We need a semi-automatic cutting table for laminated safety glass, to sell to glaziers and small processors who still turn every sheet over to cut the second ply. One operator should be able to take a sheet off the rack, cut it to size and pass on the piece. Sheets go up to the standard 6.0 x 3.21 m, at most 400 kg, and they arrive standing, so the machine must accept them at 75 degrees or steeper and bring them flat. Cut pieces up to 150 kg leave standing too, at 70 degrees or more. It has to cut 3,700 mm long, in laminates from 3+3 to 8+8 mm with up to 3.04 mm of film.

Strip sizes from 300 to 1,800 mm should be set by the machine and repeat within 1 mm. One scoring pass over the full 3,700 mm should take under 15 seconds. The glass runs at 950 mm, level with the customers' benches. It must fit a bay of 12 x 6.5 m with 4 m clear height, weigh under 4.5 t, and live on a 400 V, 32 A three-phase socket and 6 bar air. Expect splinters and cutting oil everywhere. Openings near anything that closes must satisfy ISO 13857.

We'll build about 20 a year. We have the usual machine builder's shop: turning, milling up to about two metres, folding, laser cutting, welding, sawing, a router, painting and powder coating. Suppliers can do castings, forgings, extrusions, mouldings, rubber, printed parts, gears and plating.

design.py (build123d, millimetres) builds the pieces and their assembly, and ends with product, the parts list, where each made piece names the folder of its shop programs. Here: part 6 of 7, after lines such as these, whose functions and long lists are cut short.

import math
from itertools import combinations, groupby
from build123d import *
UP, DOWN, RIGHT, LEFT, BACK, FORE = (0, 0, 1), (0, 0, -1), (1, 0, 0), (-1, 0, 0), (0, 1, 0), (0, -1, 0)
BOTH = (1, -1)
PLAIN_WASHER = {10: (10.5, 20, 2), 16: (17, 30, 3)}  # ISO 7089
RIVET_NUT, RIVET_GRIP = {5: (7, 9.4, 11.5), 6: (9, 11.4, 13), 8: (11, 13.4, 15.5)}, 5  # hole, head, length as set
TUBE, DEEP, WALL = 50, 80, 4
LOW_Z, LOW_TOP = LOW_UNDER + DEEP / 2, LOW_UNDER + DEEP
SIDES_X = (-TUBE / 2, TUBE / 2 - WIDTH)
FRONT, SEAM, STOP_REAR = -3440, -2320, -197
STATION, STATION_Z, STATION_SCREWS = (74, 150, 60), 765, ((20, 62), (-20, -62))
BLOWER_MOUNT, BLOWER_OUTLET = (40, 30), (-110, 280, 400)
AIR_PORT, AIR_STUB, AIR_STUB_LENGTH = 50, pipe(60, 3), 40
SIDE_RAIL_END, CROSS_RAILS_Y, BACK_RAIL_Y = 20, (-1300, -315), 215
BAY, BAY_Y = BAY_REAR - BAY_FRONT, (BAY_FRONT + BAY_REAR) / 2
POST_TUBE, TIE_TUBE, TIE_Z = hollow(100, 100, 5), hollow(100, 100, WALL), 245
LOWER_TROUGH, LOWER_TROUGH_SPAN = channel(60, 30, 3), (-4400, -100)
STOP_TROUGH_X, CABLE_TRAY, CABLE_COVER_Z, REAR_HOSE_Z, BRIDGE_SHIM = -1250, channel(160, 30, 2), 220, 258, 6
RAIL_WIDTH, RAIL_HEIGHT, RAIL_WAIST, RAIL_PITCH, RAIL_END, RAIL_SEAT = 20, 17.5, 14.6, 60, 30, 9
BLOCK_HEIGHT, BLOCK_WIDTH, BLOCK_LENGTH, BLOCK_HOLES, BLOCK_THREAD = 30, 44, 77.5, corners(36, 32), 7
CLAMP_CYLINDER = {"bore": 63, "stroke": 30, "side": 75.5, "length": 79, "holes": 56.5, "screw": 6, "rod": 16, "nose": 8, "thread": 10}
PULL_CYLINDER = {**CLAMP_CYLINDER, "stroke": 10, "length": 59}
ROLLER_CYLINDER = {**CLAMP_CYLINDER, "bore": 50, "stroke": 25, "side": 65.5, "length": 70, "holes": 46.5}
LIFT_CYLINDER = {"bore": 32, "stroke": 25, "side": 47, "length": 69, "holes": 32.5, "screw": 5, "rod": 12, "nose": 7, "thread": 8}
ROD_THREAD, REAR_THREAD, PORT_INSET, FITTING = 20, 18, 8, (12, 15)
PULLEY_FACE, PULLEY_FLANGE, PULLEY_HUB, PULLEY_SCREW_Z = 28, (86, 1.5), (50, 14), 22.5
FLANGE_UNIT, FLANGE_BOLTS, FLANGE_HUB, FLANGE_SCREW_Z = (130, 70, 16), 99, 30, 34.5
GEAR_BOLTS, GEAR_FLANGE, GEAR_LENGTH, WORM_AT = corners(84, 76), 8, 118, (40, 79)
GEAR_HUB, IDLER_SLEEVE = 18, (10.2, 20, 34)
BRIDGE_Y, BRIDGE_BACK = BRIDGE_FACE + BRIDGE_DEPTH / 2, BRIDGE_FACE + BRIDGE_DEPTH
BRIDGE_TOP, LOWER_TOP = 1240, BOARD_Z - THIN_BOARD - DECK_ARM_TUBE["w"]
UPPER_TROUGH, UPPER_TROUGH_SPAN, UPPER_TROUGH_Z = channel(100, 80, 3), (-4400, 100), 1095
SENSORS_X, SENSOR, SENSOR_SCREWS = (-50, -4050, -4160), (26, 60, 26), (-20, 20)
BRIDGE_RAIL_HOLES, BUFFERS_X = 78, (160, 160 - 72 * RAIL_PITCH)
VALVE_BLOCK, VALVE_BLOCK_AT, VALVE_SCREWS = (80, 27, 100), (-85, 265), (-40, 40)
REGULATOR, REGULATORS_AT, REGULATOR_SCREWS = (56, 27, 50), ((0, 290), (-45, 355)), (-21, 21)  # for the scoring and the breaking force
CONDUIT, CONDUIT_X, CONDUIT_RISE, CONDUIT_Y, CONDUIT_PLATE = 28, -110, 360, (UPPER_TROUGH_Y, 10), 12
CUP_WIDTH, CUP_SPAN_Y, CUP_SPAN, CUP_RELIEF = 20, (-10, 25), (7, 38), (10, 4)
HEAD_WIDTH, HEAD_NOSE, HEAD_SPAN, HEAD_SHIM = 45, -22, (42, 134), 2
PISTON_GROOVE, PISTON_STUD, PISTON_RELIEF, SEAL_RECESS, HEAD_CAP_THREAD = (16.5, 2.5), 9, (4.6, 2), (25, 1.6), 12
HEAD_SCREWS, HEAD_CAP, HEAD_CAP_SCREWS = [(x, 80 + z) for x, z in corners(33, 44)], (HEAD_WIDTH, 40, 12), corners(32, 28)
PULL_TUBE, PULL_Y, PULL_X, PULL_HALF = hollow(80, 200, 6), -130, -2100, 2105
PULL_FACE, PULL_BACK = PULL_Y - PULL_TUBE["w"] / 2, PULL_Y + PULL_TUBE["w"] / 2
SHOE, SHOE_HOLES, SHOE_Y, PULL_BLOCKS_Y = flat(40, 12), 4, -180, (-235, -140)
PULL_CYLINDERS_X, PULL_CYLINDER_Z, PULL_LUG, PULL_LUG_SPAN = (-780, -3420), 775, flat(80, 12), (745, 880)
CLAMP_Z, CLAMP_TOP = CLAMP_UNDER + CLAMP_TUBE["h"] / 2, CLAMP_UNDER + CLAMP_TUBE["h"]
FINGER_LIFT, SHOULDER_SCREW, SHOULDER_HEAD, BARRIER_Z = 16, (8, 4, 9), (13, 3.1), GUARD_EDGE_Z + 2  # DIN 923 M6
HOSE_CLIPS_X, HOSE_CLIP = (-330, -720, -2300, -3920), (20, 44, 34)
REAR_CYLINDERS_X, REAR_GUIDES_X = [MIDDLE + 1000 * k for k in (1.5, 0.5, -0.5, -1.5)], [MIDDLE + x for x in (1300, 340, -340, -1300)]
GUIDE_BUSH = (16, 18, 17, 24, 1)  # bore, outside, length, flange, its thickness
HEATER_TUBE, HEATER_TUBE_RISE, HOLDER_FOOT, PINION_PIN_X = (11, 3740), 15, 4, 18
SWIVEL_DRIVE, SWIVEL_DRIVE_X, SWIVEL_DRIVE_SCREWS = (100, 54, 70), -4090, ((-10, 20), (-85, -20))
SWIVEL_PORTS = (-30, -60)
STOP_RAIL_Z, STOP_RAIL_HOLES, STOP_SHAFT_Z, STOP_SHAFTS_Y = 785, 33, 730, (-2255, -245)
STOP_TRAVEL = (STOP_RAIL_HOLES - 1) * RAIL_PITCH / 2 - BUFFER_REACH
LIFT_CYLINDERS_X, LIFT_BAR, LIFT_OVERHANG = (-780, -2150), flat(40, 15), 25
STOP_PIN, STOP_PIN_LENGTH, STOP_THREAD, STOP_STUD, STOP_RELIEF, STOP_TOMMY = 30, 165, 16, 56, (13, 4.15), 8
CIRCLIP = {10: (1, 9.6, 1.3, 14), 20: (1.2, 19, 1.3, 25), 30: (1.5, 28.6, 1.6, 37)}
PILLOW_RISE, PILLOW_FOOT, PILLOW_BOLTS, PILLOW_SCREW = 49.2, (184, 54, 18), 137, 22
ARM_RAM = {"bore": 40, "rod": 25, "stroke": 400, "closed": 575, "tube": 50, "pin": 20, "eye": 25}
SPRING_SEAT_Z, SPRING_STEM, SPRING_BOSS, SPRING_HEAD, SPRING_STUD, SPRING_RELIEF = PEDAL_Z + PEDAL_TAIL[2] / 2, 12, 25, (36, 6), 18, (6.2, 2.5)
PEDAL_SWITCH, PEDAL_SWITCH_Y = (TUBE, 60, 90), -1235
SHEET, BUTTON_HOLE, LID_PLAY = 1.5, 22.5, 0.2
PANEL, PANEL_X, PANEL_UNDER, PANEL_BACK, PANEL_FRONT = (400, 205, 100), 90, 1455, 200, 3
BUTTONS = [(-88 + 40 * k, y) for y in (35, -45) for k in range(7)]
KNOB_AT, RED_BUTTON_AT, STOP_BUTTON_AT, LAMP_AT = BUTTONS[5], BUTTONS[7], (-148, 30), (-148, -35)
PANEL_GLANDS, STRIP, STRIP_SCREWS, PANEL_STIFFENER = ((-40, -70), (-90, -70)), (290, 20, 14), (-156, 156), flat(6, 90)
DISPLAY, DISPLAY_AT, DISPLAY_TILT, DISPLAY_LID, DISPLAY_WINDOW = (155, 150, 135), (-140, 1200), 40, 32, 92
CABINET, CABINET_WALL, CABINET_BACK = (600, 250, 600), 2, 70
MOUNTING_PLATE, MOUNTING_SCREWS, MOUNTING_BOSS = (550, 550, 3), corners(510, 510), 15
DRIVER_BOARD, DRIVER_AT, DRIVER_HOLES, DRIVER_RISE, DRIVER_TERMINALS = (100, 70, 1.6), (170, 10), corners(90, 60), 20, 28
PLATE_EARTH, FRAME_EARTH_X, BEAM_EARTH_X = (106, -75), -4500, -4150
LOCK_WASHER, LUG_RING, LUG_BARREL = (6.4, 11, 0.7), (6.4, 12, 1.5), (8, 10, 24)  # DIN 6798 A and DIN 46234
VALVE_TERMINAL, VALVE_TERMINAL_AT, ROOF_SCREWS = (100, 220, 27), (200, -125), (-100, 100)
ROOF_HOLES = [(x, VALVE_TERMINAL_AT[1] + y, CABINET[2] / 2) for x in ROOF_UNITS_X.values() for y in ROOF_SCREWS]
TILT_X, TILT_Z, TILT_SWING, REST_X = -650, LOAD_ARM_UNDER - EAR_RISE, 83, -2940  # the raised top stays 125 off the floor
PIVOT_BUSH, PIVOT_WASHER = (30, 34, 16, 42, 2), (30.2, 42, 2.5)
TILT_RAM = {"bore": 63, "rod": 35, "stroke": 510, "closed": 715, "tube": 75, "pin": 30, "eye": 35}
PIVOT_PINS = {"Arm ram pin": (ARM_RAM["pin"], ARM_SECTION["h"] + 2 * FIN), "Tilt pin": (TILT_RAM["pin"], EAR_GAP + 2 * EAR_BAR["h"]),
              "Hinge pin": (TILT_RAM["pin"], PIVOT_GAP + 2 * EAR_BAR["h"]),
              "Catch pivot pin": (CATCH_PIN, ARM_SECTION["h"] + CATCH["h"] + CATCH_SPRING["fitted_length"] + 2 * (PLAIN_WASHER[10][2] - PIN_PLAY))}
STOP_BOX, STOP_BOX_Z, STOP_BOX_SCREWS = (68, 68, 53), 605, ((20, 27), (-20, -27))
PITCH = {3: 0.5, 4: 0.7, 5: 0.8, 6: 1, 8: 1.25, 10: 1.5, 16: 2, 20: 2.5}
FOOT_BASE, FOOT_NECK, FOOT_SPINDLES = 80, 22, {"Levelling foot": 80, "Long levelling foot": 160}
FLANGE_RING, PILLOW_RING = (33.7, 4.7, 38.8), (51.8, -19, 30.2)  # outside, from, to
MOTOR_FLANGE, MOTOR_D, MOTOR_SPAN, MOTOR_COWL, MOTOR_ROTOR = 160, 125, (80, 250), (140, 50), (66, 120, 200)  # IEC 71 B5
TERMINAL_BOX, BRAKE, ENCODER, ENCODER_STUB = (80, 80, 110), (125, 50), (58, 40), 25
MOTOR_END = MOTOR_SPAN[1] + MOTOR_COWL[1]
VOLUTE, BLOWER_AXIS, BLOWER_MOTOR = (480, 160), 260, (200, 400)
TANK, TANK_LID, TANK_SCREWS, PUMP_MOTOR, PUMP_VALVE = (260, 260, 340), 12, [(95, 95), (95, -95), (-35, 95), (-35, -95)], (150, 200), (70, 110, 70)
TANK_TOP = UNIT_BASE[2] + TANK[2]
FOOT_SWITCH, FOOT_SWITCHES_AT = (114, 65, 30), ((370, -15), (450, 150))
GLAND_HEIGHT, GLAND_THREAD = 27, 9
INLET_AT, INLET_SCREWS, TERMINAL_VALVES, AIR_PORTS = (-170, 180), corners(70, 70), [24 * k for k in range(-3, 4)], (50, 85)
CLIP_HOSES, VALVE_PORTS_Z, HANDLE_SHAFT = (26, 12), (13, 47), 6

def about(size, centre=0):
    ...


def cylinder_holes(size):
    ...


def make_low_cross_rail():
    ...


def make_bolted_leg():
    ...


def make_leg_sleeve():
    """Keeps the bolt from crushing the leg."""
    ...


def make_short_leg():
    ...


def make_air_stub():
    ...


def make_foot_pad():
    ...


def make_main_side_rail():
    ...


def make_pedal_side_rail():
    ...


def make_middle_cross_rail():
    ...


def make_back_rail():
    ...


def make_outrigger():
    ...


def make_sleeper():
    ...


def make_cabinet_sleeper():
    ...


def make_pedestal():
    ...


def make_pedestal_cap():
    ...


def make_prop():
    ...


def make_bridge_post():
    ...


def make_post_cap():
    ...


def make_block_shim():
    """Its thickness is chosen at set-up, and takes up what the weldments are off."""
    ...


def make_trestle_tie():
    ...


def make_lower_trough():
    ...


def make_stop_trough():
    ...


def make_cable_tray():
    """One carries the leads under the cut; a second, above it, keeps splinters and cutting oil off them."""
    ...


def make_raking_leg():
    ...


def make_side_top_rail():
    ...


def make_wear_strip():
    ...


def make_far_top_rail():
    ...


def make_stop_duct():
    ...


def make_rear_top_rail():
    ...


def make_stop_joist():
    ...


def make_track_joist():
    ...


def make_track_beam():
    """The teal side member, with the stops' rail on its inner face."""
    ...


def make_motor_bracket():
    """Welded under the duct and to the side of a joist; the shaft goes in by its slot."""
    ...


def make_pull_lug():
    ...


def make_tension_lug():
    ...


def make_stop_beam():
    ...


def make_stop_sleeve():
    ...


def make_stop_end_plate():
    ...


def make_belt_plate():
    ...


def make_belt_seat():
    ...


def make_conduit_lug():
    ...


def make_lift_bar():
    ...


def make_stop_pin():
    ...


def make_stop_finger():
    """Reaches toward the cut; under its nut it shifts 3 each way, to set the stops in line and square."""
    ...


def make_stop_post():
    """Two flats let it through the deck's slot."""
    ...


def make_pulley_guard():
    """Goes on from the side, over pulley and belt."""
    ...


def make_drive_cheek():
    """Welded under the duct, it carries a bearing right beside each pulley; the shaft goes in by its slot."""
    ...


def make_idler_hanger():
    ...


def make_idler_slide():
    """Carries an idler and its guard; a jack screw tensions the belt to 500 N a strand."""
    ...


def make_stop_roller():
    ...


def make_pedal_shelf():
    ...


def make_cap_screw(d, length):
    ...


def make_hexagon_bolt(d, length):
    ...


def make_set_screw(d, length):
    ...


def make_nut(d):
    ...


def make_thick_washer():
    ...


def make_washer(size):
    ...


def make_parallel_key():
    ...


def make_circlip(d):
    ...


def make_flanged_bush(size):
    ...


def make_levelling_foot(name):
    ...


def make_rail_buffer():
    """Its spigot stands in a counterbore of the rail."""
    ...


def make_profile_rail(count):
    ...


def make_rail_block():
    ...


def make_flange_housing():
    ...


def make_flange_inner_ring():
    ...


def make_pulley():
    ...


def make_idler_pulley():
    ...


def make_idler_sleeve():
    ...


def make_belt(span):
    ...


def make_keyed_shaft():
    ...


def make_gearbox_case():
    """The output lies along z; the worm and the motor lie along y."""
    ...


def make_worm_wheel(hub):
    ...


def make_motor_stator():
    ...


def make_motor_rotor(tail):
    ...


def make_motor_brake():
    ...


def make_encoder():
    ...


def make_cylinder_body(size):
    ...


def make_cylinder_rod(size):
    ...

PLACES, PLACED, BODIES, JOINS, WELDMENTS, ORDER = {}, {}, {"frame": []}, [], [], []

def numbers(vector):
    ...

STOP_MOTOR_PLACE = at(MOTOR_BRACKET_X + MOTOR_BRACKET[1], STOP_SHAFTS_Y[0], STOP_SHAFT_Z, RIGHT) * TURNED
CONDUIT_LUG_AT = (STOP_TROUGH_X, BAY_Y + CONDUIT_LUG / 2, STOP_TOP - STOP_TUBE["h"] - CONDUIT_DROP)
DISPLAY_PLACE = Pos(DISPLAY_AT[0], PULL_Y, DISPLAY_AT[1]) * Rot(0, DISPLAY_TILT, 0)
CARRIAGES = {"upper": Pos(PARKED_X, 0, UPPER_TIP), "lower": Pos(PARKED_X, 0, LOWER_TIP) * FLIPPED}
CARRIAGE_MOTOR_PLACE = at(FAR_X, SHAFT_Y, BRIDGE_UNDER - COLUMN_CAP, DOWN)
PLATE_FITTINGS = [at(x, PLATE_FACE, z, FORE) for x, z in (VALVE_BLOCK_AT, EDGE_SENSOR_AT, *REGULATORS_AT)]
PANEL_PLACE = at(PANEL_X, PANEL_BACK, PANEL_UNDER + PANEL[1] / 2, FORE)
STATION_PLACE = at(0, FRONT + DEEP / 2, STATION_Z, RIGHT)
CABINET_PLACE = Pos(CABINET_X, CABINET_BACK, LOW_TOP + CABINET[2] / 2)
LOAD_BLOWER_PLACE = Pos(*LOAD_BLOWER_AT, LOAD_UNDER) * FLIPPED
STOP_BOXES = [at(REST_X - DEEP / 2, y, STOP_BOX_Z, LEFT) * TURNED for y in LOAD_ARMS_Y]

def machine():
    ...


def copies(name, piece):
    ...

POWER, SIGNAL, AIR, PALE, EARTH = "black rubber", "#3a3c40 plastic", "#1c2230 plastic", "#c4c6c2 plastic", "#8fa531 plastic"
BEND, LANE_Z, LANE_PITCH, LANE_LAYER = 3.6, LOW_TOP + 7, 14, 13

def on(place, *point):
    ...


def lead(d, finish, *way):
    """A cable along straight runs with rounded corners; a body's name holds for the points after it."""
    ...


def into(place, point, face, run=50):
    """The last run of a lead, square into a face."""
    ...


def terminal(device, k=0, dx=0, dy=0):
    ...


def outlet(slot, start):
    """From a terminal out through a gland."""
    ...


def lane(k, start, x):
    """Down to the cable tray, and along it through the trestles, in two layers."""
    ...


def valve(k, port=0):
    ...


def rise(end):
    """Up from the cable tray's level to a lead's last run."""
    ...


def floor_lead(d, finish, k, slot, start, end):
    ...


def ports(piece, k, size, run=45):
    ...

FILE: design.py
def cabinet_wiring():
    supply, signals = [on(PLACES["Valve driver board"][0], x, -DRIVER_TERMINALS, DRIVER_BOARD[2]) for x in (-30, 5)]
    inlet, isolator = on(CABINET_PLACE, -CABINET[0] / 2, *INLET_AT), terminal("Isolator")
    pairs = [(terminal("Isolator", dy=35), terminal("Main breaker", dy=35)), (terminal("Isolator", dy=-35), terminal("Control breaker", dy=-35)),
             (terminal("Control breaker"), terminal("Power supply", dy=35)), (terminal("Main breaker", dy=-35), terminal("Main contactor", dy=-35)),
             (terminal("Main contactor", dy=35), terminal("Main contactor", 1, dy=35)), (terminal("Safety relay"), terminal("Main contactor", 1)),
             (terminal("Safety relay", dy=-35), terminal("Controller", dy=35)), (terminal("Power supply"), terminal("Controller", dx=-100)),
             (terminal("Power supply", dy=-35), terminal("Safety relay", dy=35)), (terminal("Safety relay"), terminal("Safety relay", 1, dy=35)),
             (terminal("Safety relay", 1, dy=-35), supply), (terminal("Controller", dx=100, dy=-35), signals)]
    pairs += [(terminal("Safety relay", dy=-35), terminal(device, k, dx=-15)) for device, k in (("Main contactor", 0), ("Inverter", 0), ("Inverter", 1))]
    starters = [("Table contactor", k) for k in range(4)]
    pairs += [(terminal("Main contactor", 1, dy=-35), terminal(*load, dx=-15, dy=35)) for load in (("Control breaker", 1), ("Heater breaker", 0), *starters)]
    pairs += [(terminal("Control breaker", 1, dy=-35), terminal("Inverter", k, dy=35)) for k in range(2)]
    pairs.append((terminal("Heater breaker", dy=-35), terminal("Heater relay", dy=35)))
    pairs += [(terminal("Controller", dx=80), terminal(*load, dx=15)) for load in (("Inverter", 0), ("Inverter", 1), ("Heater relay", 0), *starters)]
    pairs.append((terminal("Power supply", dx=15), on(PLACES["Cabinet fan"][0], -50, -50, 25)))
    front = CABINET_BACK - 135
    return [lead(12, POWER, inlet, (isolator[0], *inlet[1:]), isolator)] + [lead(5, POWER, a, (a[0], front, a[2]), (b[0], front, b[2]), b) for a, b in pairs]


def earth_leads():
    """Mounting plate, frame, pull beam and the heater's swinging frame each have a screw of their own."""
    bar, inlet = terminal("Earth terminal"), on(CABINET_PLACE, -CABINET[0] / 2, *INLET_AT)
    on_heater, on_frame, on_beam, on_plate = [into(place, (LUG_BARREL[2], 0, LUG_BARREL[0] / 2), RIGHT, 28) for place in PLACES["Earth lug"]]
    frame, beam, swinging = [outlet(slot, terminal("Earth terminal", dy=-35)) for slot in (20, 21, 27)]
    x, y, z = on_heater[0]
    return [lead(7, EARTH, inlet, (inlet[0] + 50, *inlet[1:]), (bar[0], inlet[1], bar[2]), bar),
            lead(7, EARTH, bar, (bar[0], inlet[1], bar[2]), (on_plate[0][0], inlet[1], on_plate[0][2]), *on_plate),
            lead(7, EARTH, *frame, (*on_frame[0][:2], 260), *on_frame),
            lead(7, EARTH, *beam, (BEAM_EARTH_X - 100, PULL_FACE - 90, 500), "separation", (BEAM_EARTH_X, PULL_FACE - 80, on_beam[0][2] - 40), *on_beam),
            lead(7, EARTH, *swinging, (x - 210, y, 200), (x - 210, y, 450), (x - 410, y, 600), "heater",
                 *[(x - dx, y + 10, z - 25) for dx in (190, 40)], *on_heater)]


def safety_leads():
    """Each lead of a stop button has four cores, for the two channels of the safety relay."""
    stop, barrier = terminal("Safety relay", dy=35), terminal("Safety relay", 1)
    panel, dump = into(PANEL_PLACE, (*PANEL_GLANDS[1], GLAND_THREAD + 18), DOWN, 150), into(PLACES["Dump valve"][0], (0, 0, 135), UP, 60)
    coil = outlet(22, terminal("Safety relay"))
    boxes = [into(place, (0, -STOP_BOX[1] / 2 - GLAND_HEIGHT, STOP_BOX[2] / 3), FORE) for place in STOP_BOXES]
    near, far = [into(place, (0, -SENSOR[1] / 2, 3), FORE, 40) for place in PLACES["Light barrier"]]
    feed = into(PLACES["Light barrier"][1], (-SENSOR[0] / 2, 0, SENSOR[2] / 2), LEFT, 120)
    return [lead(7, SIGNAL, *lane(16, outlet(23, stop), -100), (-100, panel[0][1], LANE_Z), *rise(panel),
                 *into(PANEL_PLACE, (*STOP_BUTTON_AT, PANEL[2] - 48), DOWN, 26)),
            lead(7, SIGNAL, *lane(17, outlet(24, stop), boxes[0][0][0]), *rise(boxes[0])),
            *[lead(7, SIGNAL, *rise(a)[::-1], *rise(b)) for a, b in zip(boxes, boxes[1:])],
            lead(6, SIGNAL, *coil, (*coil[-1][:2], dump[0][2]), *dump),
            lead(6, SIGNAL, *outlet(25, barrier), (feed[0][0], -330, 200), (feed[0][0], -330, 800), "separation", *feed),
            lead(5, SIGNAL, "separation", *far[::-1], *near)]


def electric_leads():
    (x, z), box = WORM_AT, sum(MOTOR_ROTOR[1:]) / 2
    motor, plug = (x, box, z + TERMINAL_BOX[2]), (x, MOTOR_END + ENCODER[1] / 2, z + 56)
    fan = (BLOWER_OUTLET[0] + (VOLUTE[1] + BLOWER_MOTOR[1]) / 2, -TERMINAL_BOX[1] / 2, BLOWER_OUTLET[2] - 15)
    pump, coil = (35, TERMINAL_BOX[2], TANK_TOP + PUMP_MOTOR[1] / 2), (-80, 100, TANK_TOP + 45)
    pumps, plc = PLACES["Power pack tank"], [terminal("Controller", dx=dx, dy=dy) for dy in (35, -35) for dx in (-90, -60, -30, 30, 60)]
    carriage_motor, carriage_plug = on(CARRIAGE_MOTOR_PLACE, *motor), on(CARRIAGE_MOTOR_PLACE, *plug)
    tube = on(PLACES["Quartz heater tube"][0], -HEATER_TUBE[1] / 2, 0, 0)
    panel, station = into(PANEL_PLACE, (*PANEL_GLANDS[0], GLAND_THREAD), DOWN, 130), into(STATION_PLACE, (0, -STATION[1] / 2 - GLAND_HEIGHT, STATION[2] / 3), FORE)
    display = (*into(DISPLAY_PLACE, (0, 0, DISPLAY[2] / 3), LEFT, 152), on(DISPLAY_PLACE, 15, 0, DISPLAY[2] + 2 * SHEET - 70))
    hanging = into(LOAD_BLOWER_PLACE, fan, FORE, 260)
    treadles = [into(place, (-FOOT_SWITCH[0] / 2, 0, 10), LEFT) for place in PLACES["Foot switch"]]
    valves = into(CABINET_PLACE, (VALVE_TERMINAL_AT[0] + 30, VALVE_TERMINAL_AT[1] - VALVE_TERMINAL[1] / 2, (CABINET[2] + VALVE_TERMINAL[2]) / 2), FORE)
    board = on(PLACES["Valve driver board"][0], 5, DRIVER_TERMINALS, DRIVER_BOARD[2])
    clip_y, clip_z, beam_z = PULL_Y + CLIP_HOSES[0] / 2, CLAMP_TOP + CLIP_HOSES[1], BRIDGE_TOP + 16
    feed, encoder, switches, coils = outlet(16, terminal("Inverter", 1, dy=-35)), outlet(10, plc[9]), outlet(9, plc[5]), outlet(6, board)
    return [
        lead(10, POWER, *feed, (*carriage_motor[:2], feed[-1][2]), carriage_motor),
        lead(7, SIGNAL, *encoder, (*carriage_plug[:2], encoder[-1][2]), carriage_plug),
        floor_lead(10, POWER, 0, 17, terminal("Inverter", dy=-35), into(STOP_MOTOR_PLACE, motor, UP, 80)),
        floor_lead(7, SIGNAL, 1, 11, plc[7], into(STOP_MOTOR_PLACE * Pos(0, BRAKE[1], 0), plug, UP)),
        floor_lead(6, SIGNAL, 2, 14, plc[6], into(STOP_MOTOR_PLACE, (x, MOTOR_END + BRAKE[1] / 2, z + BRAKE[0] / 2), UP, 80)),
        lead(12, POWER, *outlet(15, terminal("Heater relay")), (tube[0] - 130, tube[1], 200), (tube[0] - 130, tube[1], 450), (tube[0] - 330, tube[1], 600),
             "heater", (tube[0] - 110, *tube[1:]), tube),
        floor_lead(10, POWER, 3, 13, terminal("Table contactor", dy=35), into(PLACES["Blower casing"][0], (fan[0] + 40, 0, fan[2]), RIGHT, 250)),
        floor_lead(10, POWER, 4, 12, terminal("Table contactor", 1, dy=35), ((-440, -2500, 576), *into(pumps[0], pump, BACK, 150))),
        floor_lead(6, SIGNAL, 5, 3, plc[0], into(pumps[0], coil, BACK, 130)),
        floor_lead(10, POWER, 18, 0, terminal("Table contactor", 3, dy=35), ((-2540, 2295, 576), *into(pumps[1], pump, BACK, 150))),
        floor_lead(6, SIGNAL, 19, 2, plc[1], ((-2510, 2265, 521), *into(pumps[1], coil, BACK, 130))),
        lead(10, POWER, *lane(20, outlet(1, terminal("Table contactor", 2, dy=35)), TILT_X - DEEP), (TILT_X - DEEP, hanging[0][1] - 220, LANE_Z),
             (TILT_X, hanging[0][1] - 220, TILT_Z), "loading tilt", (TILT_X, hanging[0][1], TILT_Z), hanging[0], hanging[1]),
        lead(7, SIGNAL, *lane(6, outlet(4, plc[2]), -500), (-500, FRONT + 110, LANE_Z), (-70, FRONT + 110, LANE_Z), (-70, FRONT + 110, station[0][2]),
             (station[0][0], FRONT + 110, station[0][2]), *station),
        lead(12, PALE, *outlet(5, plc[3]), (-4560, -330, 575), (-4180, -330, 700), "front clamp", (-4150, -215, clip_z),
             *[(x, clip_y - CLIP_HOSES[0], clip_z) for x in (-4020, -280)], (-210, -200, 1125), (-90, -250, 1060), (25, -350, 990),
             "frame", (25, -440, 790), (25, -715, 670), (10, -1000, 530), (SIDES_X[0], PEDAL_SWITCH_Y, 330), (SIDES_X[0], PEDAL_SWITCH_Y, LOW_TOP + PEDAL_SWITCH[2])),
        lead(12, SIGNAL, *lane(15, outlet(7, plc[4]), -80), (-80, panel[0][1], LANE_Z), *rise(panel)),
        lead(7, SIGNAL, *outlet(8, plc[8]), (-4560, -300, 440), (-4150, -300, 440), (-4250, -300, 800), "front clamp", (-4150, -230, clip_z + 80),
             (-4000, clip_y, clip_z), (HOSE_CLIPS_X[0] + 45, clip_y, clip_z), (HOSE_CLIPS_X[0] + 45, PULL_Y, display[0][2]), *display),
        lead(6, SIGNAL, *switches, (switches[-1][0], 165, switches[-1][2]), (switches[-1][0], 165, beam_z), (SENSORS_X[-1] - 150, 165, beam_z),
             (SENSORS_X[-1] - SENSOR[0] / 2, BRIDGE_Y, beam_z)),
        *[lead(5, SIGNAL, (far + SENSOR[0] / 2, BRIDGE_Y, BRIDGE_TOP + 4), (near - SENSOR[0] / 2, BRIDGE_Y, BRIDGE_TOP + 4))
          for near, far in zip(SENSORS_X, SENSORS_X[1:])],
        *[lead(6, POWER, *lane(14, outlet(26, plc[3]), 140), (200, *end[0][1:]), *end) for end in treadles],
        lead(9, SIGNAL, *coils, (coils[-1][0], *valves[0][1:]), *valves),
    ]


def panel_wiring():
    top, back = SHEET + STRIP[2], PANEL[2] - 48
    wires = [lead(2, SIGNAL, *into(PANEL_PLACE, (0.9 * x + pole, y / 8, top), UP, 12)[::-1], *into(PANEL_PLACE, (x + pole, y, back), DOWN, 12))
             for x, y in (*BUTTONS, LAMP_AT) for pole in about(9)]
    return wires + [lead(6, SIGNAL, *into(PANEL_PLACE, (*PANEL_GLANDS[0], GLAND_THREAD), UP, 32)[::-1], *into(PANEL_PLACE, (PANEL_GLANDS[0][0], 0, top), UP, 25))]


def sensor_leads():
    """The switches on the air side go to the inputs of the valve terminal."""
    start = into(CABINET_PLACE, (VALVE_TERMINAL_AT[0], VALVE_TERMINAL_AT[1] + 72, CABINET[2] / 2 + VALVE_TERMINAL[2] + 40), UP, 40)[::-1]
    reeds = [into(place, (2, 0, 0), RIGHT, 25) for place in PLACES["Reed switch"]]
    parked = into(PLACES["Swivel drive"][0], (-SWIVEL_DRIVE[0], 0, -20), LEFT, 130)
    back, frame, (valves, sensor) = BRIDGE_BACK + 25, CARRIAGES["upper"], PLATE_FITTINGS[:2]
    return [lead(4, SIGNAL, *start, *into(PLACES["Air service unit"][0], (0, 60, VALVE_TERMINAL[2]), UP, 80)),
            lead(4, SIGNAL, *start, "separation", *parked),
            lead(4, SIGNAL, *start, (-4400, -70, 900), "separation", (reeds[1][0][0], -70, reeds[1][0][2]), *reeds[1]),
            lead(4, SIGNAL, *lane(13, (*start, (-4560, *start[1][1:])), reeds[0][0][0]), (reeds[0][0][0], PULL_Y, 400), "separation", *reeds[0]),
            *[lead(4, SIGNAL, *start, (-4600, back, start[1][2]), (-4600, back, end[0][2]), (end[0][0], back, end[0][2]), *end) for end in reeds[2:]],
            lead(4, SIGNAL, "upper carriage", *into(frame * valves, (26, -18, VALVE_BLOCK[1] + 32), UP, 35)[::-1], *into(frame * sensor, (0, 0, SENSOR[2]), UP, 68))]


def air_hoses():
    (reach, z), units = AIR_PORTS, [PLACES[name][0] for name in ("Shut-off valve", "Air service unit", "Dump valve")]
    feeds = [into(PLACES["Valve terminal"][0], (-VALVE_TERMINAL[0] / 2, y, VALVE_PORTS_Z[0]), LEFT, 40) for y in (0, 50)]
    hoses = [lead(8, AIR, on(a, reach, 0, z), on(b, -reach, 0, z)) for a, b in zip(units, units[1:])]
    hoses += [lead(8, AIR, *into(units[2], (reach, 0, z), RIGHT, 40)[::-1], *feeds[0]),
              lead(6, AIR, on(units[1], reach, 0, z), on(units[1], reach + 20, 50, z), on(units[2], reach + 40, 50, z), *feeds[1])]
    for port, (far, near) in enumerate(zip(ports("Clamp cylinder", 1, CLAMP_CYLINDER), ports("Clamp cylinder", 0, CLAMP_CYLINDER))):
        hoses += [lead(10, AIR, *valve(0, port), (-4560, -300, 740), (far[0][0], -300, 740), "separation", *far),
                  lead(10, AIR, *lane(11 + port, valve(0, port), -90), (near[0][0], -60, 300), (near[0][0], near[0][1] - 30, 470), "separation", *near)]
    for port, x in enumerate(SWIVEL_PORTS):
        end = on(PLACES["Swivel drive"][0], x, 0, -SWIVEL_DRIVE[2] / 2 - FITTING[1])
        hoses.append(lead(8, AIR, *lane(2, valve(2, port), end[0] - 150), (*end[:2], 500), "separation", (*end[:2], 700), end))
    for k, x in enumerate(PULL_CYLINDERS_X):
        hoses += [lead(8, AIR, *lane(9 + port, valve(3, port), x), (x, -130, 172), (x, -260, 450), "separation", *end)
                  for port, end in enumerate(ports("Pull cylinder", k, PULL_CYLINDER))]
    for k in range(len(REAR_CYLINDERS_X)):
        hoses += [lead(8, AIR, *valve(5, port), (valve(5, port)[1][0], *end[0][1:]), *end)
                  for port, end in enumerate(ports("Clamp cylinder", k + 2, CLAMP_CYLINDER))]
    for blower_place, stub, body in zip(PLACES["Blower casing"], PLACES["Air stub"][2:], ("frame", "loading tilt")):
        start, end = on(blower_place, *BLOWER_OUTLET), on(stub, 0, 0, -AIR_STUB_LENGTH)
        hoses.append(lead(AIR_STUB["d"] - 2, POWER, body, start, (*end[:2], start[2]), end))
    for stub, spigot in zip(PLACES["Air stub"], PLACES["Hose spigot"]):
        start, end = on(stub, 0, 0, -AIR_STUB_LENGTH), on(spigot, 0, 0, -AIR_STUB_LENGTH)
        bends = dict.fromkeys([(*start[:2], REAR_HOSE_Z), (start[0], end[1], REAR_HOSE_Z), (*end[:2], REAR_HOSE_Z)])
        hoses.append(lead(AIR_STUB["d"] - 2, POWER, start, *bends, end))
    return hoses


def stop_hoses():
    """The lift's two hoses run in a conduit that unrolls in its trough."""
    (x, y, z), mouth, bed = CONDUIT_LUG_AT, CROSS_RAILS_Y[1], LOW_TOP + LOWER_TROUGH["wall"] + CONDUIT / 2 + 0.5
    radius, turn = (z - bed) / 2, BAY_Y - STOP_TRAVEL / 2 - 20
    conduit = lead(CONDUIT, POWER, (x, mouth, bed), (x, mouth - 100, bed))
    conduit["through"] += [["stop carriage", numbers(point), list(way)] for point, way in (
        ((x, turn, bed), FORE), ((x, turn - radius, bed + radius), UP), ((x, turn, z), BACK), ((x, y, z), BACK))]
    hoses = [conduit] + [lead(6, AIR, *lane(7 + port, valve(4, port), x), (x, mouth, bed)) for port in range(2)]
    for k in range(len(LIFT_CYLINDERS_X)):
        hoses += [lead(6, AIR, "stop carriage", (x, y, z), (x, y + 55, z), (x, y + 55, end[0][2]), (x, *end[0][1:]), *end)
                  for end in ports("Lift cylinder", k, LIFT_CYLINDER, 22)]
    return hoses


def oil_hoses():
    hoses, pumps = [], PLACES["Power pack tank"]
    for pump, barrel, size, body in ((pumps[0], PLACES["Arm ram barrel"][0], ARM_RAM, "arm ram barrel"),
                                     (pumps[1], PLACES["Tilt ram barrel"][0], TILT_RAM, "front tilt ram barrel"),
                                     (pumps[1], PLACES["Tilt ram barrel"][1], TILT_RAM, "rear tilt ram barrel")):
        for y, z in zip((-25, 25), (2 * size["pin"] + 30, size["closed"] - 2 * size["pin"] - 30)):
            start = into(pump, (-80 - PUMP_VALVE[0] / 2, y, TANK_TOP + 45), LEFT, 120 - y)[::-1]
            end = into(barrel, (0, -size["tube"] / 2 - 24, z), FORE, 60)
            beside = [] if size is ARM_RAM else [(end[0][0], end[0][1] - 150, end[0][2])]
            hoses.append(lead(12, POWER, *start, (start[1][0], start[1][1] + 200, 300), (end[0][0] + 150, end[0][1] + (-250 if beside else 200), 230),
                              body, *beside, *end))
    return hoses

def carriage_hoses():
    hoses = []
    valves, sensor, regulator, breaking = PLATE_FITTINGS
    troughs = (UPPER_TROUGH_Z + UPPER_TROUGH["wall"], TIE_Z + TIE_TUBE["w"] / 2 + LOWER_TROUGH["wall"])
    for k, (side, frame) in enumerate(CARRIAGES.items()):
        body, (x, y, z), bed = f"{side} carriage", on(frame, CONDUIT_X, CONDUIT_Y[k], CONDUIT_RISE), troughs[k] + CONDUIT / 2 + 0.5
        radius, mouth = (z - bed) / 2, [(UPPER_TROUGH_SPAN[0] + dx, y, bed) for dx in (-170, 0, 100)]
        conduit = lead(CONDUIT, POWER, *mouth[1:])
        hoses += [lead(8, AIR, *valve((6, 1)[k]), *mouth[:2]), lead(7, SIGNAL, *outlet(18 + k, terminal("Controller", dy=35 * BOTH[k])), *mouth[:2])]
        conduit["through"] += [[body, numbers(point), list(way)] for point, way in (
            ((x + 20, y, bed), RIGHT), ((x + 20 + radius, y, bed + radius), UP), ((x + 20, y, z), LEFT), ((x - CONDUIT_PLATE, y, z), LEFT))]
        outlets = [into(frame * valves, (dx, dy, VALVE_BLOCK[1] + 32), UP, 20)[::-1] for dx, dy in ((-26, 18), (-26, -18), (0, -18), (26, 18))]
        push, pull = ports("Roller cylinder", k, ROLLER_CYLINDER, 22)
        hoses += [conduit, lead(4, AIR, body, *outlets[0], (x - 28, outlets[0][1][1], z), (x - 28, y, z), (x - CONDUIT_PLATE / 2, y, z)),
                  lead(4, AIR, body, *outlets[1], *pull),
                  lead(4, AIR, body, *outlets[2], *into(frame * breaking, (20, -15, REGULATOR[1]), UP, 70)),
                  lead(4, AIR, body, *into(frame * breaking, (-20, -15, REGULATOR[1]), UP, 60)[::-1], *push),
                  lead(4, AIR, body, *outlets[3], *into(frame * regulator, (-20, 15, REGULATOR[1]), UP, 52)),
                  lead(4, AIR, body, on(frame * regulator, 0, -REGULATOR[2] / 2, 18), on(frame * regulator, 0, -50, 18),
                       *into(frame, (0, 0, HEAD_SPAN[1] + HEAD_CAP[2] + 34), UP, 25))]
    frame = CARRIAGES["upper"]
    dosing = into(frame * valves, (0, 18, VALVE_BLOCK[1] + 32), UP, 30)
    return hoses + [lead(3, PALE, "upper carriage", *into(PLACES["Drip oiler"][0], (0, -5, 8), FORE, 80)[::-1], *dosing),
                    lead(3, PALE, "upper carriage", *dosing[::-1], *[on(frame, -HEAD_WIDTH / 2 - 1.5, 0, z) for z in (HEAD_SPAN[1] + 30, HEAD_SPAN[0])])]


def cables():
    return (cabinet_wiring() + earth_leads() + safety_leads() + electric_leads() + panel_wiring() + sensor_leads()
            + air_hoses() + stop_hoses() + oil_hoses() + carriage_hoses())


# ---------------------------------------------------------------- list of pieces

STEEL, STRONG_STEEL, SHEET_STEEL, BAR_STEEL, ALUMINIUM = "mild steel S235", "structural steel S355", "steel DC01", "steel C45", "aluminium 6061-T6"
BLUE, TEAL, DARK, GREY = "#262a6e paint", "#3f7f90 paint", "#1d1f26 paint", "#9c9e9b paint"
BLACK, BRIGHT, ZINC = "black plastic", "bright steel", "zinc steel"
STANDARDS = {"Cap screw": "ISO4762", "Button screw": "ISO7380", "Countersunk screw": "ISO10642", "Hexagon bolt": "ISO4017", "Set screw": "ISO4026",
             "Wood screw": "WOOD", "Tapping screw": "TAPPING", "Nut": "ISO4032", "Lock nut": "ISO4035", "Washer": "ISO7089"}
CARRIAGE_DRIVE = "worm gearbox 20:1 with motor IEC 71 B5, 400 V 0.37 kW 1.1 A, and encoder"
STOP_DRIVE = "worm gearbox 30:1 with motor IEC 71 B5, 400 V 0.37 kW 1.1 A, spring brake 24 V and absolute multi-turn encoder"


def made(material, finish, *names, **words):
    return {name: {"folder": name.lower().replace(" ", "_"), "material": material, "finish": finish, **words} for name in names}


def bought(name, material, finish, grams, *threads, **words):
    return {"bought": name, "material": material, "finish": finish, "grams": grams, **({"threads": list(threads)} if threads else {}), **words}


def thread(d, start, way, length, male=False, pitch=None):
    return {"male": male, "d": d, "pitch": pitch or PITCH[d], "from": list(start), "to": numbers(Vector(start) + Vector(way) * length)}


def stud(d, length, pitch=None):
    return thread(d, (0, 0, 0), DOWN, length, True, pitch)


def cylinder_name(size):
    return f"compact air cylinder {size['bore']} x {size['stroke']} with flow controls" + " and reed switch" * (size is CLAMP_CYLINDER)


def button_parts(name, unit, finish, grams, neck=16):
    return {name: bought(unit, "PA66", finish, grams, stud(22, neck, 1.5)),
            f"{name} block": bought(unit, "PA66", "grey plastic", 25, thread(22, (0, 0, 0), UP, 14, pitch=1.5))}


def cylinder_parts(name, size, body, piston):
    unit = cylinder_name(size)
    end = thread(size["thread"], (0, 0, size["length"] + size["nose"]), DOWN, ROD_THREAD)
    rear = [thread(8, (*p, 0), UP, REAR_THREAD) for p in cylinder_holes(size) if size is CLAMP_CYLINDER]
    return {f"{name} cylinder": bought(unit, "aluminium", "#55585c paint", body, *rear),
            f"{name} cylinder rod": bought(unit, "stainless steel", "stainless steel", piston, end)}


def gearmotor_parts(name, unit, *hub_threads):
    return {f"{name} gearbox case": bought(unit, "aluminium", DARK, 1700), f"{name} worm wheel": bought(unit, "bronze", "bronze", 700, *hub_threads),
            f"{name} motor stator": bought(unit, "aluminium", DARK, 4600), f"{name} motor rotor": bought(unit, "steel", BRIGHT, 2100),
            f"{name} encoder": bought(unit, "aluminium", BLACK, 250)}


def ram_parts(name, size, barrel, piston):
    unit = f"welded double-acting hydraulic cylinder, bore {size['bore']}, rod {size['rod']}, stroke {size['stroke']}, with eyes and load-holding valve"
    return {f"{name} ram barrel": bought(unit, "steel", TEAL, barrel), f"{name} ram rod": bought(unit, "steel", "chrome", piston)}


def rail_part(count):
    return bought(f"profile rail 20, {count * RAIL_PITCH} long", "bearing steel", "ground steel", round(2.21 * count * RAIL_PITCH))


def bush_part(size, grams):
    return bought("flanged composite bush {} x {} x {}, flange {}".format(*size), "steel with bronze and PTFE lining", "tin-plated steel", grams)


def fasteners():
    """Set screws, studs and the screws of drives and moving groups go in with medium threadlocker."""
    kinds = {name: name.rsplit(" ", 1) for name in PLACES if name not in MADE}
    return {name: {"bought": f"{STANDARDS[kind[0]]} {kind[1]}"} for name, kind in kinds.items() if kind[0] in STANDARDS}


MADE = {
    **made(STEEL, BLUE, "Low cross rail", "Front low rail", "End side rail", "Low joist", "Bearer", "Leg", "Corner leg", "Guard leg", "Bolted leg",
           "Leg sleeve", "Short leg", "Front top rail", "End top rail", "End duct", "Air stub", "End joist", "Foot pad", "Hanger", "Hanger tie", "Jack lug",
           "Arm ram ear", "Main side rail", "Pedal side rail", "Middle cross rail", "Back rail", "Outrigger", "Sleeper", "Cabinet sleeper",
           "Pedestal", "Pedestal cap", "Prop", "Bridge post", "Post cap", "Trestle tie", "Lower trough", "Raking leg", "Side top rail",
           "Far top rail", "Stop duct", "Rear top rail", "Stop joist", "Track joist", "Motor bracket", "Pull lug", "Pedal shelf", "Stop trough",
           "Cable tray", "Clamp beam", "Clamp end plate", "Display stub", "Display plate", "Stop beam", "Stop sleeve", "Stop end plate",
           "Base rail", "Base cross beam", "Tie plate", "Pump bearer", "Pivot post", "Ram cross beam", "Ram post", "Rest post",
           "Rest cap", "Loading arm", "Loading side rail", "Loading duct", "Duct cap", "Loading rib", "Blower bearer",
           "Drive cheek", "Idler hanger", "Belt seat", "Conduit lug"),
    **made(STRONG_STEEL, BLUE, "Ram arm", "Ram brace", "Pivot cheek", "Tilt ram ear", "Pivot lug", "Ledge bar"),
    **made(STRONG_STEEL, TEAL, "Arm tube", "Arm standoff", "Tilt arm", "Catch pin", "Rear clamp bar"),
    **made(STEEL, TEAL, "Guard plate", "Arm journal", "Arm fin", "Anvil", "Beam sleeve", "Track beam", "Upper beam", "Lower beam",
           "Near column", "Far column", "Column cap", "Motor cap", "Bridge strut", "Bridge pad", "Tension lug", "Deck arm", "Upper trough",
           "Panel post", "Panel foot", "Hood spacer", "Bearing slide"),
    **made(STEEL, DARK, "Pull beam", "Pull shoe", "Clamp post", "Cylinder seat", "Clamp yoke", "Lift bar", "Conduit arm"),
    **made(STEEL, ZINC, "Pedal tube", "Pedal stub", "Pedal lever", "Pedal tread", "Pedal tail", "Belt clamp", "Belt plate", "Idler slide", "Stop finger"),
    **made(STEEL, BRIGHT, "Rail strip", "Clamp tongue", "Rear tongue"),
    **made("stainless steel 304", "stainless steel", "Head shim", "Block shim", "Bridge shim"),
    **made(SHEET_STEEL, GREY, "Panel case", "Panel front", "Display case", "Display lid", "Pulley guard"),
    **made(STEEL, GREY, "Panel pillar", "Panel stiffener", "Guard pillar"),
    **made(SHEET_STEEL, TEAL, "Sheet holder", "Pulley hood", "Rear guard"),
    **made(SHEET_STEEL, BLUE, "Finger guard"),
    **made("galvanised steel DX51D", ZINC, "Mounting plate"),
    **made(BAR_STEEL, BRIGHT, "Link shaft", "Idler shaft", "Heater shaft", *PIVOT_PINS),
    **made(BAR_STEEL, BRIGHT, "Stop pin", threads=[thread(STOP_THREAD, (0, 0, -STOP_RELIEF[1]), DOWN, STOP_STUD - STOP_RELIEF[1], True)]),
    **made(BAR_STEEL, ZINC, "Spring post", threads=[thread(8, (0, 0, -SPRING_RELIEF[1]), DOWN, SPRING_STUD - SPRING_RELIEF[1], True)]),
    **made(BAR_STEEL, ZINC, "Stop post", "Rocker bush"),
    **made("stainless steel 303", "stainless steel", "Head piston", threads=[thread(6, (0, 0, CUP_SPAN[1] - 2), DOWN, PISTON_STUD - 2, True)]),
    **made(ALUMINIUM, "aluminium", "Swivel cup", threads=[thread(6, (0, 0, CUP_SPAN[1]), DOWN, PISTON_STUD + 1)]),
    **made(ALUMINIUM, "#1d1f26 anodised", "Carriage plate", "Conduit eye", "Roller shelf", "Clamp guide", "Rear guide"),
    **made(ALUMINIUM, "aluminium", "Head body", "Head cap", "Roller fork", "Belt spacer", "Bearing block", "Heater arm", "Wear strip"),
    **made("aluminium 5052-H32", "polished aluminium", "Reflector"),
    **made("brass C360", "brass", "Stop collar", "Roller spacer"),
    **made("phenolic laminate", "#7a4a26 plastic", "Breaking roller", "Arm catch"),
    **made("acetal (POM)", "white plastic", "Stop roller"),
    **made("spring steel", "spring steel", "Head spring", "Pedal spring", "Catch spring"),
    **made("rubber NBR", "black rubber", "Clamp rubber", "Ledge rubber", "Deck ring"),
    **made("foam", "black rubber", "Clamp pad"),
    **made("plywood", "plywood", *[f"{name} channel board" for name in ("Corner", "Centre", "First", "Second", "Plain", "Loading", "Rear")],
           *[f"{name} deck board" for name in ("Corner", "Centre", "First", "Second", "Plain", "Loading", "Pull", "Rear")]),
    **made("felt", "#55555c felt", *[f"{name} felt" for name in ("Corner", "Centre", "First", "Second", "Plain", "Loading", "Pull", "Rear", "Arm", "Disc")]),
    **made("beech", "beech", "Right mitred edge", "Left mitred edge", "Near side edge", "Far side edge", "Centre edge", "Rear edge",
           "Loading side edge", "Loading end edge", "Loading ledge"),
    **made("FR4", "green plastic", "Valve driver board"),
}

FLANGE_BEARING, PILLOW_BLOCK = "two-bolt flange bearing FYTB 25 TF, sealed", "plummer block bearing UCP208, sealed"
IDLER_UNIT = "toothed idler pulley AT10, 25 teeth, for 25 wide, on two sealed ball bearings and a sleeve for M10"
BLOWER = "radial blower 400 V 3 kW 6 A, 70 mbar"
POWER_PACK = "hydraulic pump unit 400 V 2.2 kW 4.8 A, 8 l/min, with adjustable relief and flow valves and 4/3 valve 24 V"
SWIVEL = "pneumatic rotary actuator 5 Nm, 120 degrees, with end switches"
WHEEL_SET = "pillar post holder with carbide scoring wheel 5.6 x 1.1, 145 degrees"
ENCLOSURE = "switch cabinet 600 x 600 x 250, IP54, with earth stud and filter fan 24 V 5 W"
MAIN_SWITCH = "isolator switch 400 V 40 A, three poles, rail clip, with lockable door handle"
STATION_UNIT, DISPLAY_UNIT = "control station with two push buttons 24 V", "position controller 96 x 96, 24 V, with keys and fixing frame"
STOP_UNIT = "emergency stop station, latching, 2 NC, 24 V, with two cable entries"
BOUGHT = {
    **{name: bought(f"levelling foot M20 x {length}, base {FOOT_BASE}", "steel", "blackened steel", 420 + 2.5 * length,
                    thread(20, (0, 0, FOOT_NECK), UP, length, True)) for name, length in FOOT_SPINDLES.items()},
    "Anchor foot": bought(f"levelling foot M20 x 80, base {FOOT_BASE}, with anchor lug", "steel", "blackened steel", 700,
                          thread(20, (0, 0, FOOT_NECK), UP, FOOT_SPINDLES["Levelling foot"], True)),
    **{f"Rivet nut M{d}": bought(f"blind rivet nut M{d}, countersunk head, knurled, steel", "steel", ZINC, {5: 1.7, 6: 3.5, 8: 5.4}[d],
                                 thread(d, (0, 0, -RIVET_GRIP), DOWN, size[2] - RIVET_GRIP)) for d, size in RIVET_NUT.items()},
    "Duct sleeve": bought("EPDM hose, 2 inches outside, cut to 24", "rubber EPDM", "black rubber", 12),
    "Bridge rail": rail_part(BRIDGE_RAIL_HOLES), "Stop rail": rail_part(STOP_RAIL_HOLES), "Pull rail": rail_part(SHOE_HOLES),
    "Rail bed": bought("steel-filled epoxy putty for machine bedding", "epoxy resin", "#4a4c50 plastic", 400),
    "Rail block": bought("profile rail carriage 20, standard, with wipers, 17.8 kN", "bearing steel", "ground steel", 300,
                         *[thread(5, (x, y, BLOCK_HEIGHT), DOWN, BLOCK_THREAD) for x, y in BLOCK_HOLES]),
    "Rail buffer": bought("end buffer for profile rail 20", "polyurethane", BLACK, 6),
    "Guide bush": bush_part(GUIDE_BUSH, 8.3), "Pivot bush": bush_part(PIVOT_BUSH, 32),
    "Flange bearing housing": bought(FLANGE_BEARING, "cast iron", GREY, 540),
    "Flange bearing ring": bought(FLANGE_BEARING, "bearing steel 100Cr6", BRIGHT, 90, thread(6, (0, -FLANGE_RING[0] / 2, FLANGE_SCREW_Z), BACK, 4.3)),
    "Pillow block": bought(PILLOW_BLOCK, "cast iron", DARK, 1720),
    "Pillow block ring": bought(PILLOW_BLOCK, "bearing steel 100Cr6", BRIGHT, 280, thread(8, (-PILLOW_RING[0] / 2, 0, PILLOW_SCREW), RIGHT, 5.9)),
    "Pulley": bought("timing pulley AT10, 25 teeth, for 25 wide, bore 25 with keyway", "aluminium", "aluminium", 400,
                     thread(6, (0, -PULLEY_HUB[0] / 2, PULLEY_SCREW_Z), BACK, 9)),
    "Idler pulley": bought(IDLER_UNIT, "aluminium", "aluminium", 400), "Idler sleeve": bought(IDLER_UNIT, "steel", BRIGHT, 110),
    "Carriage belt": bought("timing belt AT10, 25 wide, steel cords, cut to 9730", "polyurethane", "#b4bab6 plastic", 1450, flexible=True),
    "Stop belt": bought("timing belt AT10, 25 wide, steel cords, cut to 4270", "polyurethane", "#b4bab6 plastic", 640, flexible=True),
    "Keyed shaft": bought("keyed shaft 25 h9, keyway 8, cut to length", "steel C45", BRIGHT, 7600),
    "Parallel key": bought("feather key DIN 6885 A, 8 x 7 x 45", "steel C45", BRIGHT, 19),
    **{f"Circlip {d}": bought(f"shaft circlip DIN 471 {d} x {size[0]}", "spring steel", "blackened steel", d * d / 300) for d, size in CIRCLIP.items()},
    "Thick washer": bought("washer DIN 7349, 8.4 x 21 x 4", "steel", ZINC, 9),
    "Lock washer": bought("serrated lock washer DIN 6798 A 6.4", "spring steel", ZINC, 0.35),
    "Earth lug": bought("ring terminal lug DIN 46234, M6, 16 mm2", "copper", "tin-plated copper", 6),
    "Pivot washer": bought("support washer DIN 988, 30 x 42 x 2.5", "spring steel", "blackened steel", 13),
    "Spring pin": bought("slotted spring pin ISO 8752, 5 x 28", "spring steel", "blackened steel", 2.6),
    "Shoulder screw": bought("pan head shoulder screw DIN 923, M6 x 4", "steel", ZINC, 6.5, stud(6, SHOULDER_SCREW[2])),
    "Hole plug": bought("snap-in blanking plug for a 16 mm hole", "PE", BLACK, 0.8),
    "Hose spigot": bought("flanged hose spigot, 60 mm", "PVC", "grey plastic", 62),
    "Pad eye": bought("pad eye 8 mm on a plate 150 x 30", "steel", DARK, 195),
    "Head dowel": {"bought": "ISO2338 5x50"}, "Dowel pin": {"bought": "ISO2338 8x50"},
    "Piston O-ring": {"bought": "ORING 16x2"}, "Cap O-ring": {"bought": "ORING 20x2"}, "Post O-ring": {"bought": "ORING 2.5x1"},
    **{f"Bearing {size} {ring} ring": {"bought": f"BEARING {size}"} for size in (624, 608) for ring in ("inner", "outer")},
    **gearmotor_parts("Carriage", CARRIAGE_DRIVE),
    **gearmotor_parts("Stop", STOP_DRIVE, thread(6, (0, -PULLEY_HUB[0] / 2, GEAR_LENGTH + GEAR_HUB / 2), BACK, 9)),
    "Stop motor brake": bought(STOP_DRIVE, "steel", DARK, 1400),
    **cylinder_parts("Clamp", CLAMP_CYLINDER, 850, 130), **cylinder_parts("Pull", PULL_CYLINDER, 700, 100),
    **cylinder_parts("Roller", ROLLER_CYLINDER, 593, 94), **cylinder_parts("Lift", LIFT_CYLINDER, 300, 50),
    "Reed switch": bought(cylinder_name(CLAMP_CYLINDER), "PA66", BLACK, 5),
    **ram_parts("Arm", ARM_RAM, 4000, 2400), **ram_parts("Tilt", TILT_RAM, 9500, 5800),
    "Swivel drive": bought(SWIVEL, "aluminium", "aluminium", 900),
    "Swivel drive pinion": bought(SWIVEL, "steel", BRIGHT, 380),
    "Blower casing": bought(BLOWER, "aluminium", "#1b2147 paint", 14000), "Blower motor": bought(BLOWER, "aluminium", "#6d7174 paint", 22000),
    "Rubber mount": bought("rubber buffer mount 40 x 30 M8, stud 23 mm and tapped hole", "steel and rubber", "black rubber", 87,
                           stud(8, 23), thread(8, (0, 0, BLOWER_MOUNT[1]), DOWN, 12)),
    "Rest buffer": bought("stop buffer 50 x 20 with stud M10", "steel and rubber", "black rubber", 90, stud(10, 28)),
    "Power pack tank": bought(POWER_PACK, "steel", "#1b2147 paint", 9000, *[thread(8, (x, y, TANK_TOP), DOWN, 12) for x, y in TANK_SCREWS]),
    "Power pack motor": bought(POWER_PACK, "aluminium", DARK, 19000),
    "Wheel holder": bought(WHEEL_SET, "hardened steel", BRIGHT, 7), "Scoring wheel": bought(WHEEL_SET, "tungsten carbide", BRIGHT, 0.4),
    "Quick exhaust valve": bought("quick exhaust valve M5", "brass", "nickel", 25, stud(5, 6)),
    "Valve block": bought("block of three solenoid valves 24 V 1 W for head, roller and cutting oil", "aluminium", DARK, 520),
    "Pressure regulator": bought("precision pressure regulator 0.1 to 6 bar with gauge", "aluminium", DARK, 210),
    "Drip oiler": bought("drip oiler 40 ml, stem M5", "brass", "brass", 90, stud(5, 8)),
    "Tube holder": bought("stainless spring clip for 11 mm quartz tubes, on a steatite foot", "ceramic and stainless spring steel", "white ceramic", 8),
    "Quartz heater tube": bought("quartz infrared heater tube 400 V 7.5 kW, both leads at one end, with thermal cut-out", "quartz glass", "#e8d9c4 plastic", 420),
    "Carriage switch": bought("inductive proximity switch 24 V, range 10 mm, block 26 x 60", "PBT", BLACK, 70),
    "Edge sensor": bought("photoelectric sensor 24 V for the glass edge, block 26 x 60", "PBT", BLACK, 70),
    "Light barrier": bought("sender or receiver of a single-beam safety light barrier 24 V, block 26 x 60", "PBT", BLACK, 70),
    "Foot switch": bought("foot switch 24 V, 1 NO", "ABS", BLACK, 220),
    "Terminal strip": bought("terminal strip, 36 poles, 24 V", "PA66", "grey plastic", 160),
    "Pedal switch": bought("inductive limit switch 24 V in a metal box with terminals", "aluminium", DARK, 350),
    "Hose clip": bought("twin hose clip 12 mm", "PP", "#d5d5d0 plastic", 18),
    "Button station": bought(STATION_UNIT, "PC", "#c9a13b plastic", 260), "Station button": bought(STATION_UNIT, "PA66", BLACK, 35),
    **button_parts("Push button", "black push button for a 22 mm hole, with contact block 1 NO", BLACK, 15),
    **button_parts("Red push button", "red push button for a 22 mm hole, with contact block 1 NC", "#a0202c plastic", 15),
    **button_parts("Timer knob", "potentiometer 10 kOhm for a 22 mm hole, with knob", BLACK, 30),
    **button_parts("Emergency stop", "latching emergency stop for a 22 mm hole, with contact block 2 NC", "#c8321e plastic", 35),
    **button_parts("Pilot lamp", "pilot lamp for a 22 mm hole, with LED block 24 V 0.4 W", "#d8d9dd plastic", 12, 15),
    "Emergency stop box": bought(STOP_UNIT, "PC", "#c9a13b plastic", 160), "Emergency stop head": bought(STOP_UNIT, "PA66", "#c8321e plastic", 35),
    "Legend plate": bought("legend plate 30 x 52 for 22 mm heads", "aluminium", "#d8d9dd paint", 3),
    "Stop legend": bought("yellow backing plate for emergency stops", "PVC", "#d9a03c plastic", 5),
    "Cable gland": bought("cable gland M20 x 1.5, cable 6 to 13 mm, nylon, IP68", "PA6", "grey plastic", 13, stud(20, GLAND_THREAD, 1.5)),
    "Gland nut": bought("lock nut M20 x 1.5 for cable glands", "PA6", "grey plastic", 2, thread(20, (0, 0, 0), UP, 6, pitch=1.5)),
    "Sheet clip": bought("clipboard clip 96 wide", "spring steel", "nickel", 45),
    "Cutting list": bought("paper A4, five sheets", "paper", "white", 25, prop=True),
    "Position display": bought(DISPLAY_UNIT, "ABS", BLACK, 350), "Display clamp": bought(DISPLAY_UNIT, "ABS", BLACK, 20),
    "Cabinet": bought(ENCLOSURE, "steel", GREY, 15000, *[thread(6, (x, -MOUNTING_BOSS, z), BACK, 12) for x, z in MOUNTING_SCREWS],
                      *[thread(5, (-CABINET[0] / 2, INLET_AT[0] + y, INLET_AT[1] + z), RIGHT, 8) for y, z in INLET_SCREWS],
                      *[thread(5, point, DOWN, 10) for point in ROOF_HOLES]),
    "Cabinet door": bought(ENCLOSURE, "steel", GREY, 6500), "Cabinet fan": bought(ENCLOSURE, "PBT", BLACK, 170),
    "Mains inlet": bought("CEE mains inlet plug 400 V 32 A, three phases, neutral and earth", "PA6", "#b3261e plastic", 260),
    "Top-hat rail": bought("top-hat rail EN 60715, 35 x 7.5, 470 long", "steel", ZINC, 165),
    "Isolator": bought(MAIN_SWITCH, "PA66", "grey plastic", 280), "Isolator handle": bought(MAIN_SWITCH, "PA66", "#c8321e plastic", 110),
    "Main breaker": bought("circuit breaker 400 V C32, three poles, rail clip", "PA66", "white plastic", 350),
    "Control breaker": bought("circuit breaker 400 V C6, three poles, rail clip", "PA66", "white plastic", 350),
    "Heater breaker": bought("circuit breaker with 30 mA residual current trip, 400 V C20, two poles, rail clip", "PA66", "white plastic", 235),
    "Earth terminal": bought("earth terminal block, ten ways, rail clip", "brass", "#8fa531 plastic", 90),
    "Safety relay": bought("safety relay 24 V, two channels, rail clip", "PA66", "yellow plastic", 190),
    "Main contactor": bought("contactor 400 V 38 A, coil 24 V, rail clip", "PA66", "grey plastic", 540),
    "Table contactor": bought("motor starter 400 V: motor-protective circuit breaker 4 to 6.3 A and contactor, coil 24 V, rail clip", "PA66", "grey plastic", 580),
    "Power supply": bought("power supply 400 V to 24 V 10 A, fused, rail clip", "aluminium", "aluminium", 900),
    "Controller": bought("PLC 24 V, 32 inputs, 24 outputs, two encoder inputs, rail clip", "ABS", "#40454a plastic", 950),
    "Inverter": bought("frequency inverter 400 V 0.55 kW 1.7 A with safe torque off, rail clip", "ABS", "#40454a plastic", 900),
    "Heater relay": bought("solid state relay 400 V 30 A, two poles, with heat sink, rail clip", "aluminium", BLACK, 420),
    "Board standoff": bought("brass spacer bolt M3 x 20 with stud", "brass", "brass", 4,
                             stud(3, 6), thread(3, (0, 0, DRIVER_RISE), DOWN, 8)),
    "Valve terminal": bought("valve terminal, seven spring-return solenoid valves 24 V 2 W, two supply ports, pilot check valves on the clamps' lift lines, "
                             "eight sensor inputs", "aluminium", "aluminium", 2100),
    "Shut-off valve": bought("lockable shut-off and vent valve G1/4, with foot", "aluminium", "aluminium", 600),
    "Dump valve": bought("safety exhaust and soft-start valve G1/4, 24 V 4 W, with silencer and foot", "aluminium", "aluminium", 950),
    "Air service unit": bought("filter regulator G1/4, 6 bar, with gauge, pressure switch and foot", "aluminium", "aluminium", 900),
}


if __name__ == "__main__":
    machine()
    assembly = Compound(children=[
        *copies("Low cross rail", make_low_cross_rail()),  # Low cross rail
        *copies("Pedal side rail", make_pedal_side_rail()),  # Pedal side rail
        *copies("Main side rail", make_main_side_rail()),  # Main side rail
        *copies("Middle cross rail", make_middle_cross_rail()),  # Middle cross rail
        *copies("Outrigger", make_outrigger()),  # Outrigger
        *copies("Sleeper", make_sleeper()),  # Sleeper
        *copies("Cabinet sleeper", make_cabinet_sleeper()),  # Cabinet sleeper
        *copies("Back rail", make_back_rail()),  # Back rail
        *copies("Pedal shelf", make_pedal_shelf()),  # Pedal shelf
        *copies("Stop trough", make_stop_trough()),  # Stop trough
        *copies("Pedestal", make_pedestal()),  # Pedestal
        *copies("Trestle tie", make_trestle_tie()),  # Trestle tie
        *copies("Bridge post", make_bridge_post()),  # Bridge post
        *copies("Post cap", make_post_cap()),  # Post cap
        *copies("Pedestal cap", make_pedestal_cap()),  # Pedestal cap
        *copies("Prop", make_prop()),  # Prop
        *copies("Cable tray", make_cable_tray()),  # Cable tray
        *copies("Lower trough", make_lower_trough()),  # Lower trough
        *copies("Bolted leg", make_bolted_leg()),  # Bolted leg
        *copies("Leg sleeve", make_leg_sleeve()),  # Leg sleeve
        *copies("Short leg", make_short_leg()),  # Short leg
        *copies("Raking leg", make_raking_leg()),  # Raking leg
        *copies("Stop duct", make_stop_duct()),  # Stop duct
        *copies("Air stub", make_air_stub()),  # Air stub
        *copies("Rear top rail", make_rear_top_rail()),  # Rear top rail
        *copies("Pull lug", make_pull_lug()),  # Pull lug
        *copies("Track beam", make_track_beam()),  # Track beam
        *copies("Track joist", make_track_joist()),  # Track joist
        *copies("Stop joist", make_stop_joist()),  # Stop joist
        *copies("Motor bracket", make_motor_bracket()),  # Motor bracket
        *copies("Drive cheek", make_drive_cheek()),  # Drive cheek
        *copies("Idler hanger", make_idler_hanger()),  # Idler hanger
        *copies("Tension lug", make_tension_lug()),  # Tension lug
        *copies("Far top rail", make_far_top_rail()),  # Far top rail
        *copies("Side top rail", make_side_top_rail()),  # Side top rail
        *copies("Foot pad", make_foot_pad()),  # Foot pad
        *copies("Levelling foot", make_levelling_foot("Levelling foot")),  # Levelling foot
        *copies("Lock nut M20", make_nut(20)),  # Lock nut M20
        *copies("Wear strip", make_wear_strip()),  # Wear strip
        *copies("Stop rail", make_profile_rail(STOP_RAIL_HOLES)),  # Stop rail
        *copies("Cap screw M5x16", make_cap_screw(5, 16)),  # Cap screw M5x16
        *copies("Rail block", make_rail_block()),  # Rail block
        *copies("Rail buffer", make_rail_buffer()),  # Rail buffer
        *copies("Cap screw M5x30", make_cap_screw(5, 30)),  # Cap screw M5x30
        *copies("Stop beam", make_stop_beam()),  # Stop beam
        *copies("Stop sleeve", make_stop_sleeve()),  # Stop sleeve
        *copies("Stop end plate", make_stop_end_plate()),  # Stop end plate
        *copies("Belt seat", make_belt_seat()),  # Belt seat
        *copies("Conduit lug", make_conduit_lug()),  # Conduit lug
        *copies("Pivot bush", make_flanged_bush(PIVOT_BUSH)),  # Pivot bush
        *copies("Lift cylinder", make_cylinder_body(LIFT_CYLINDER)),  # Lift cylinder
        *copies("Lift cylinder rod", make_cylinder_rod(LIFT_CYLINDER)),  # Lift cylinder rod
        *copies("Cap screw M5x80", make_cap_screw(5, 80)),  # Cap screw M5x80
        *copies("Lift bar", make_lift_bar()),  # Lift bar
        *copies("Stop pin", make_stop_pin()),  # Stop pin
        *copies("Stop finger", make_stop_finger()),  # Stop finger
        *copies("Washer M16", make_washer(PLAIN_WASHER[16])),  # Washer M16
        *copies("Nut M16", make_nut(16)),  # Nut M16
        *copies("Stop post", make_stop_post()),  # Stop post
        *copies("Hexagon bolt M16x45", make_hexagon_bolt(16, 45)),  # Hexagon bolt M16x45
        *copies("Stop roller", make_stop_roller()),  # Stop roller
        *copies("Circlip 10", make_circlip(10)),  # Circlip 10
        *copies("Hexagon bolt M8x30", make_hexagon_bolt(8, 30)),  # Hexagon bolt M8x30
        *copies("Block shim", make_block_shim()),  # Block shim
        *copies("Cap screw M5x20", make_cap_screw(5, 20)),  # Cap screw M5x20
        *copies("Keyed shaft", make_keyed_shaft()),  # Keyed shaft
        *copies("Parallel key", make_parallel_key()),  # Parallel key
        *copies("Stop worm wheel", make_worm_wheel(GEAR_HUB)),  # Stop worm wheel
        *copies("Stop motor rotor", make_motor_rotor(BRAKE[1] + ENCODER_STUB)),  # Stop motor rotor
        *copies("Stop motor stator", make_motor_stator()),  # Stop motor stator
        *copies("Stop gearbox case", make_gearbox_case()),  # Stop gearbox case
        *copies("Stop motor brake", make_motor_brake()),  # Stop motor brake
        *copies("Stop encoder", make_encoder()),  # Stop encoder
        *copies("Set screw M6x10", make_set_screw(6, 10)),  # Set screw M6x10
        *copies("Flange bearing housing", make_flange_housing()),  # Flange bearing housing
        *copies("Flange bearing ring", make_flange_inner_ring()),  # Flange bearing ring
        *copies("Set screw M6x6", make_set_screw(6, 6)),  # Set screw M6x6
        *copies("Hexagon bolt M10x25", make_hexagon_bolt(10, 25)),  # Hexagon bolt M10x25
        *copies("Hexagon bolt M8x20", make_hexagon_bolt(8, 20)),  # Hexagon bolt M8x20
        *copies("Pulley", make_pulley()),  # Pulley
        *copies("Idler slide", make_idler_slide()),  # Idler slide
        *copies("Idler pulley", make_idler_pulley()),  # Idler pulley
        *copies("Idler sleeve", make_idler_sleeve()),  # Idler sleeve
        *copies("Cap screw M10x45", make_cap_screw(10, 45)),  # Cap screw M10x45
        *copies("Thick washer", make_thick_washer()),  # Thick washer
        *copies("Hexagon bolt M8x25", make_hexagon_bolt(8, 25)),  # Hexagon bolt M8x25
        *copies("Nut M8", make_nut(8)),  # Nut M8
        *copies("Hexagon bolt M8x55", make_hexagon_bolt(8, 55)),  # Hexagon bolt M8x55
        *copies("Stop belt", make_belt(STOP_SHAFTS_Y[1] - STOP_SHAFTS_Y[0])),  # Stop belt
        *copies("Belt plate", make_belt_plate()),  # Belt plate
        *copies("Pulley guard", make_pulley_guard()),  # Pulley guard
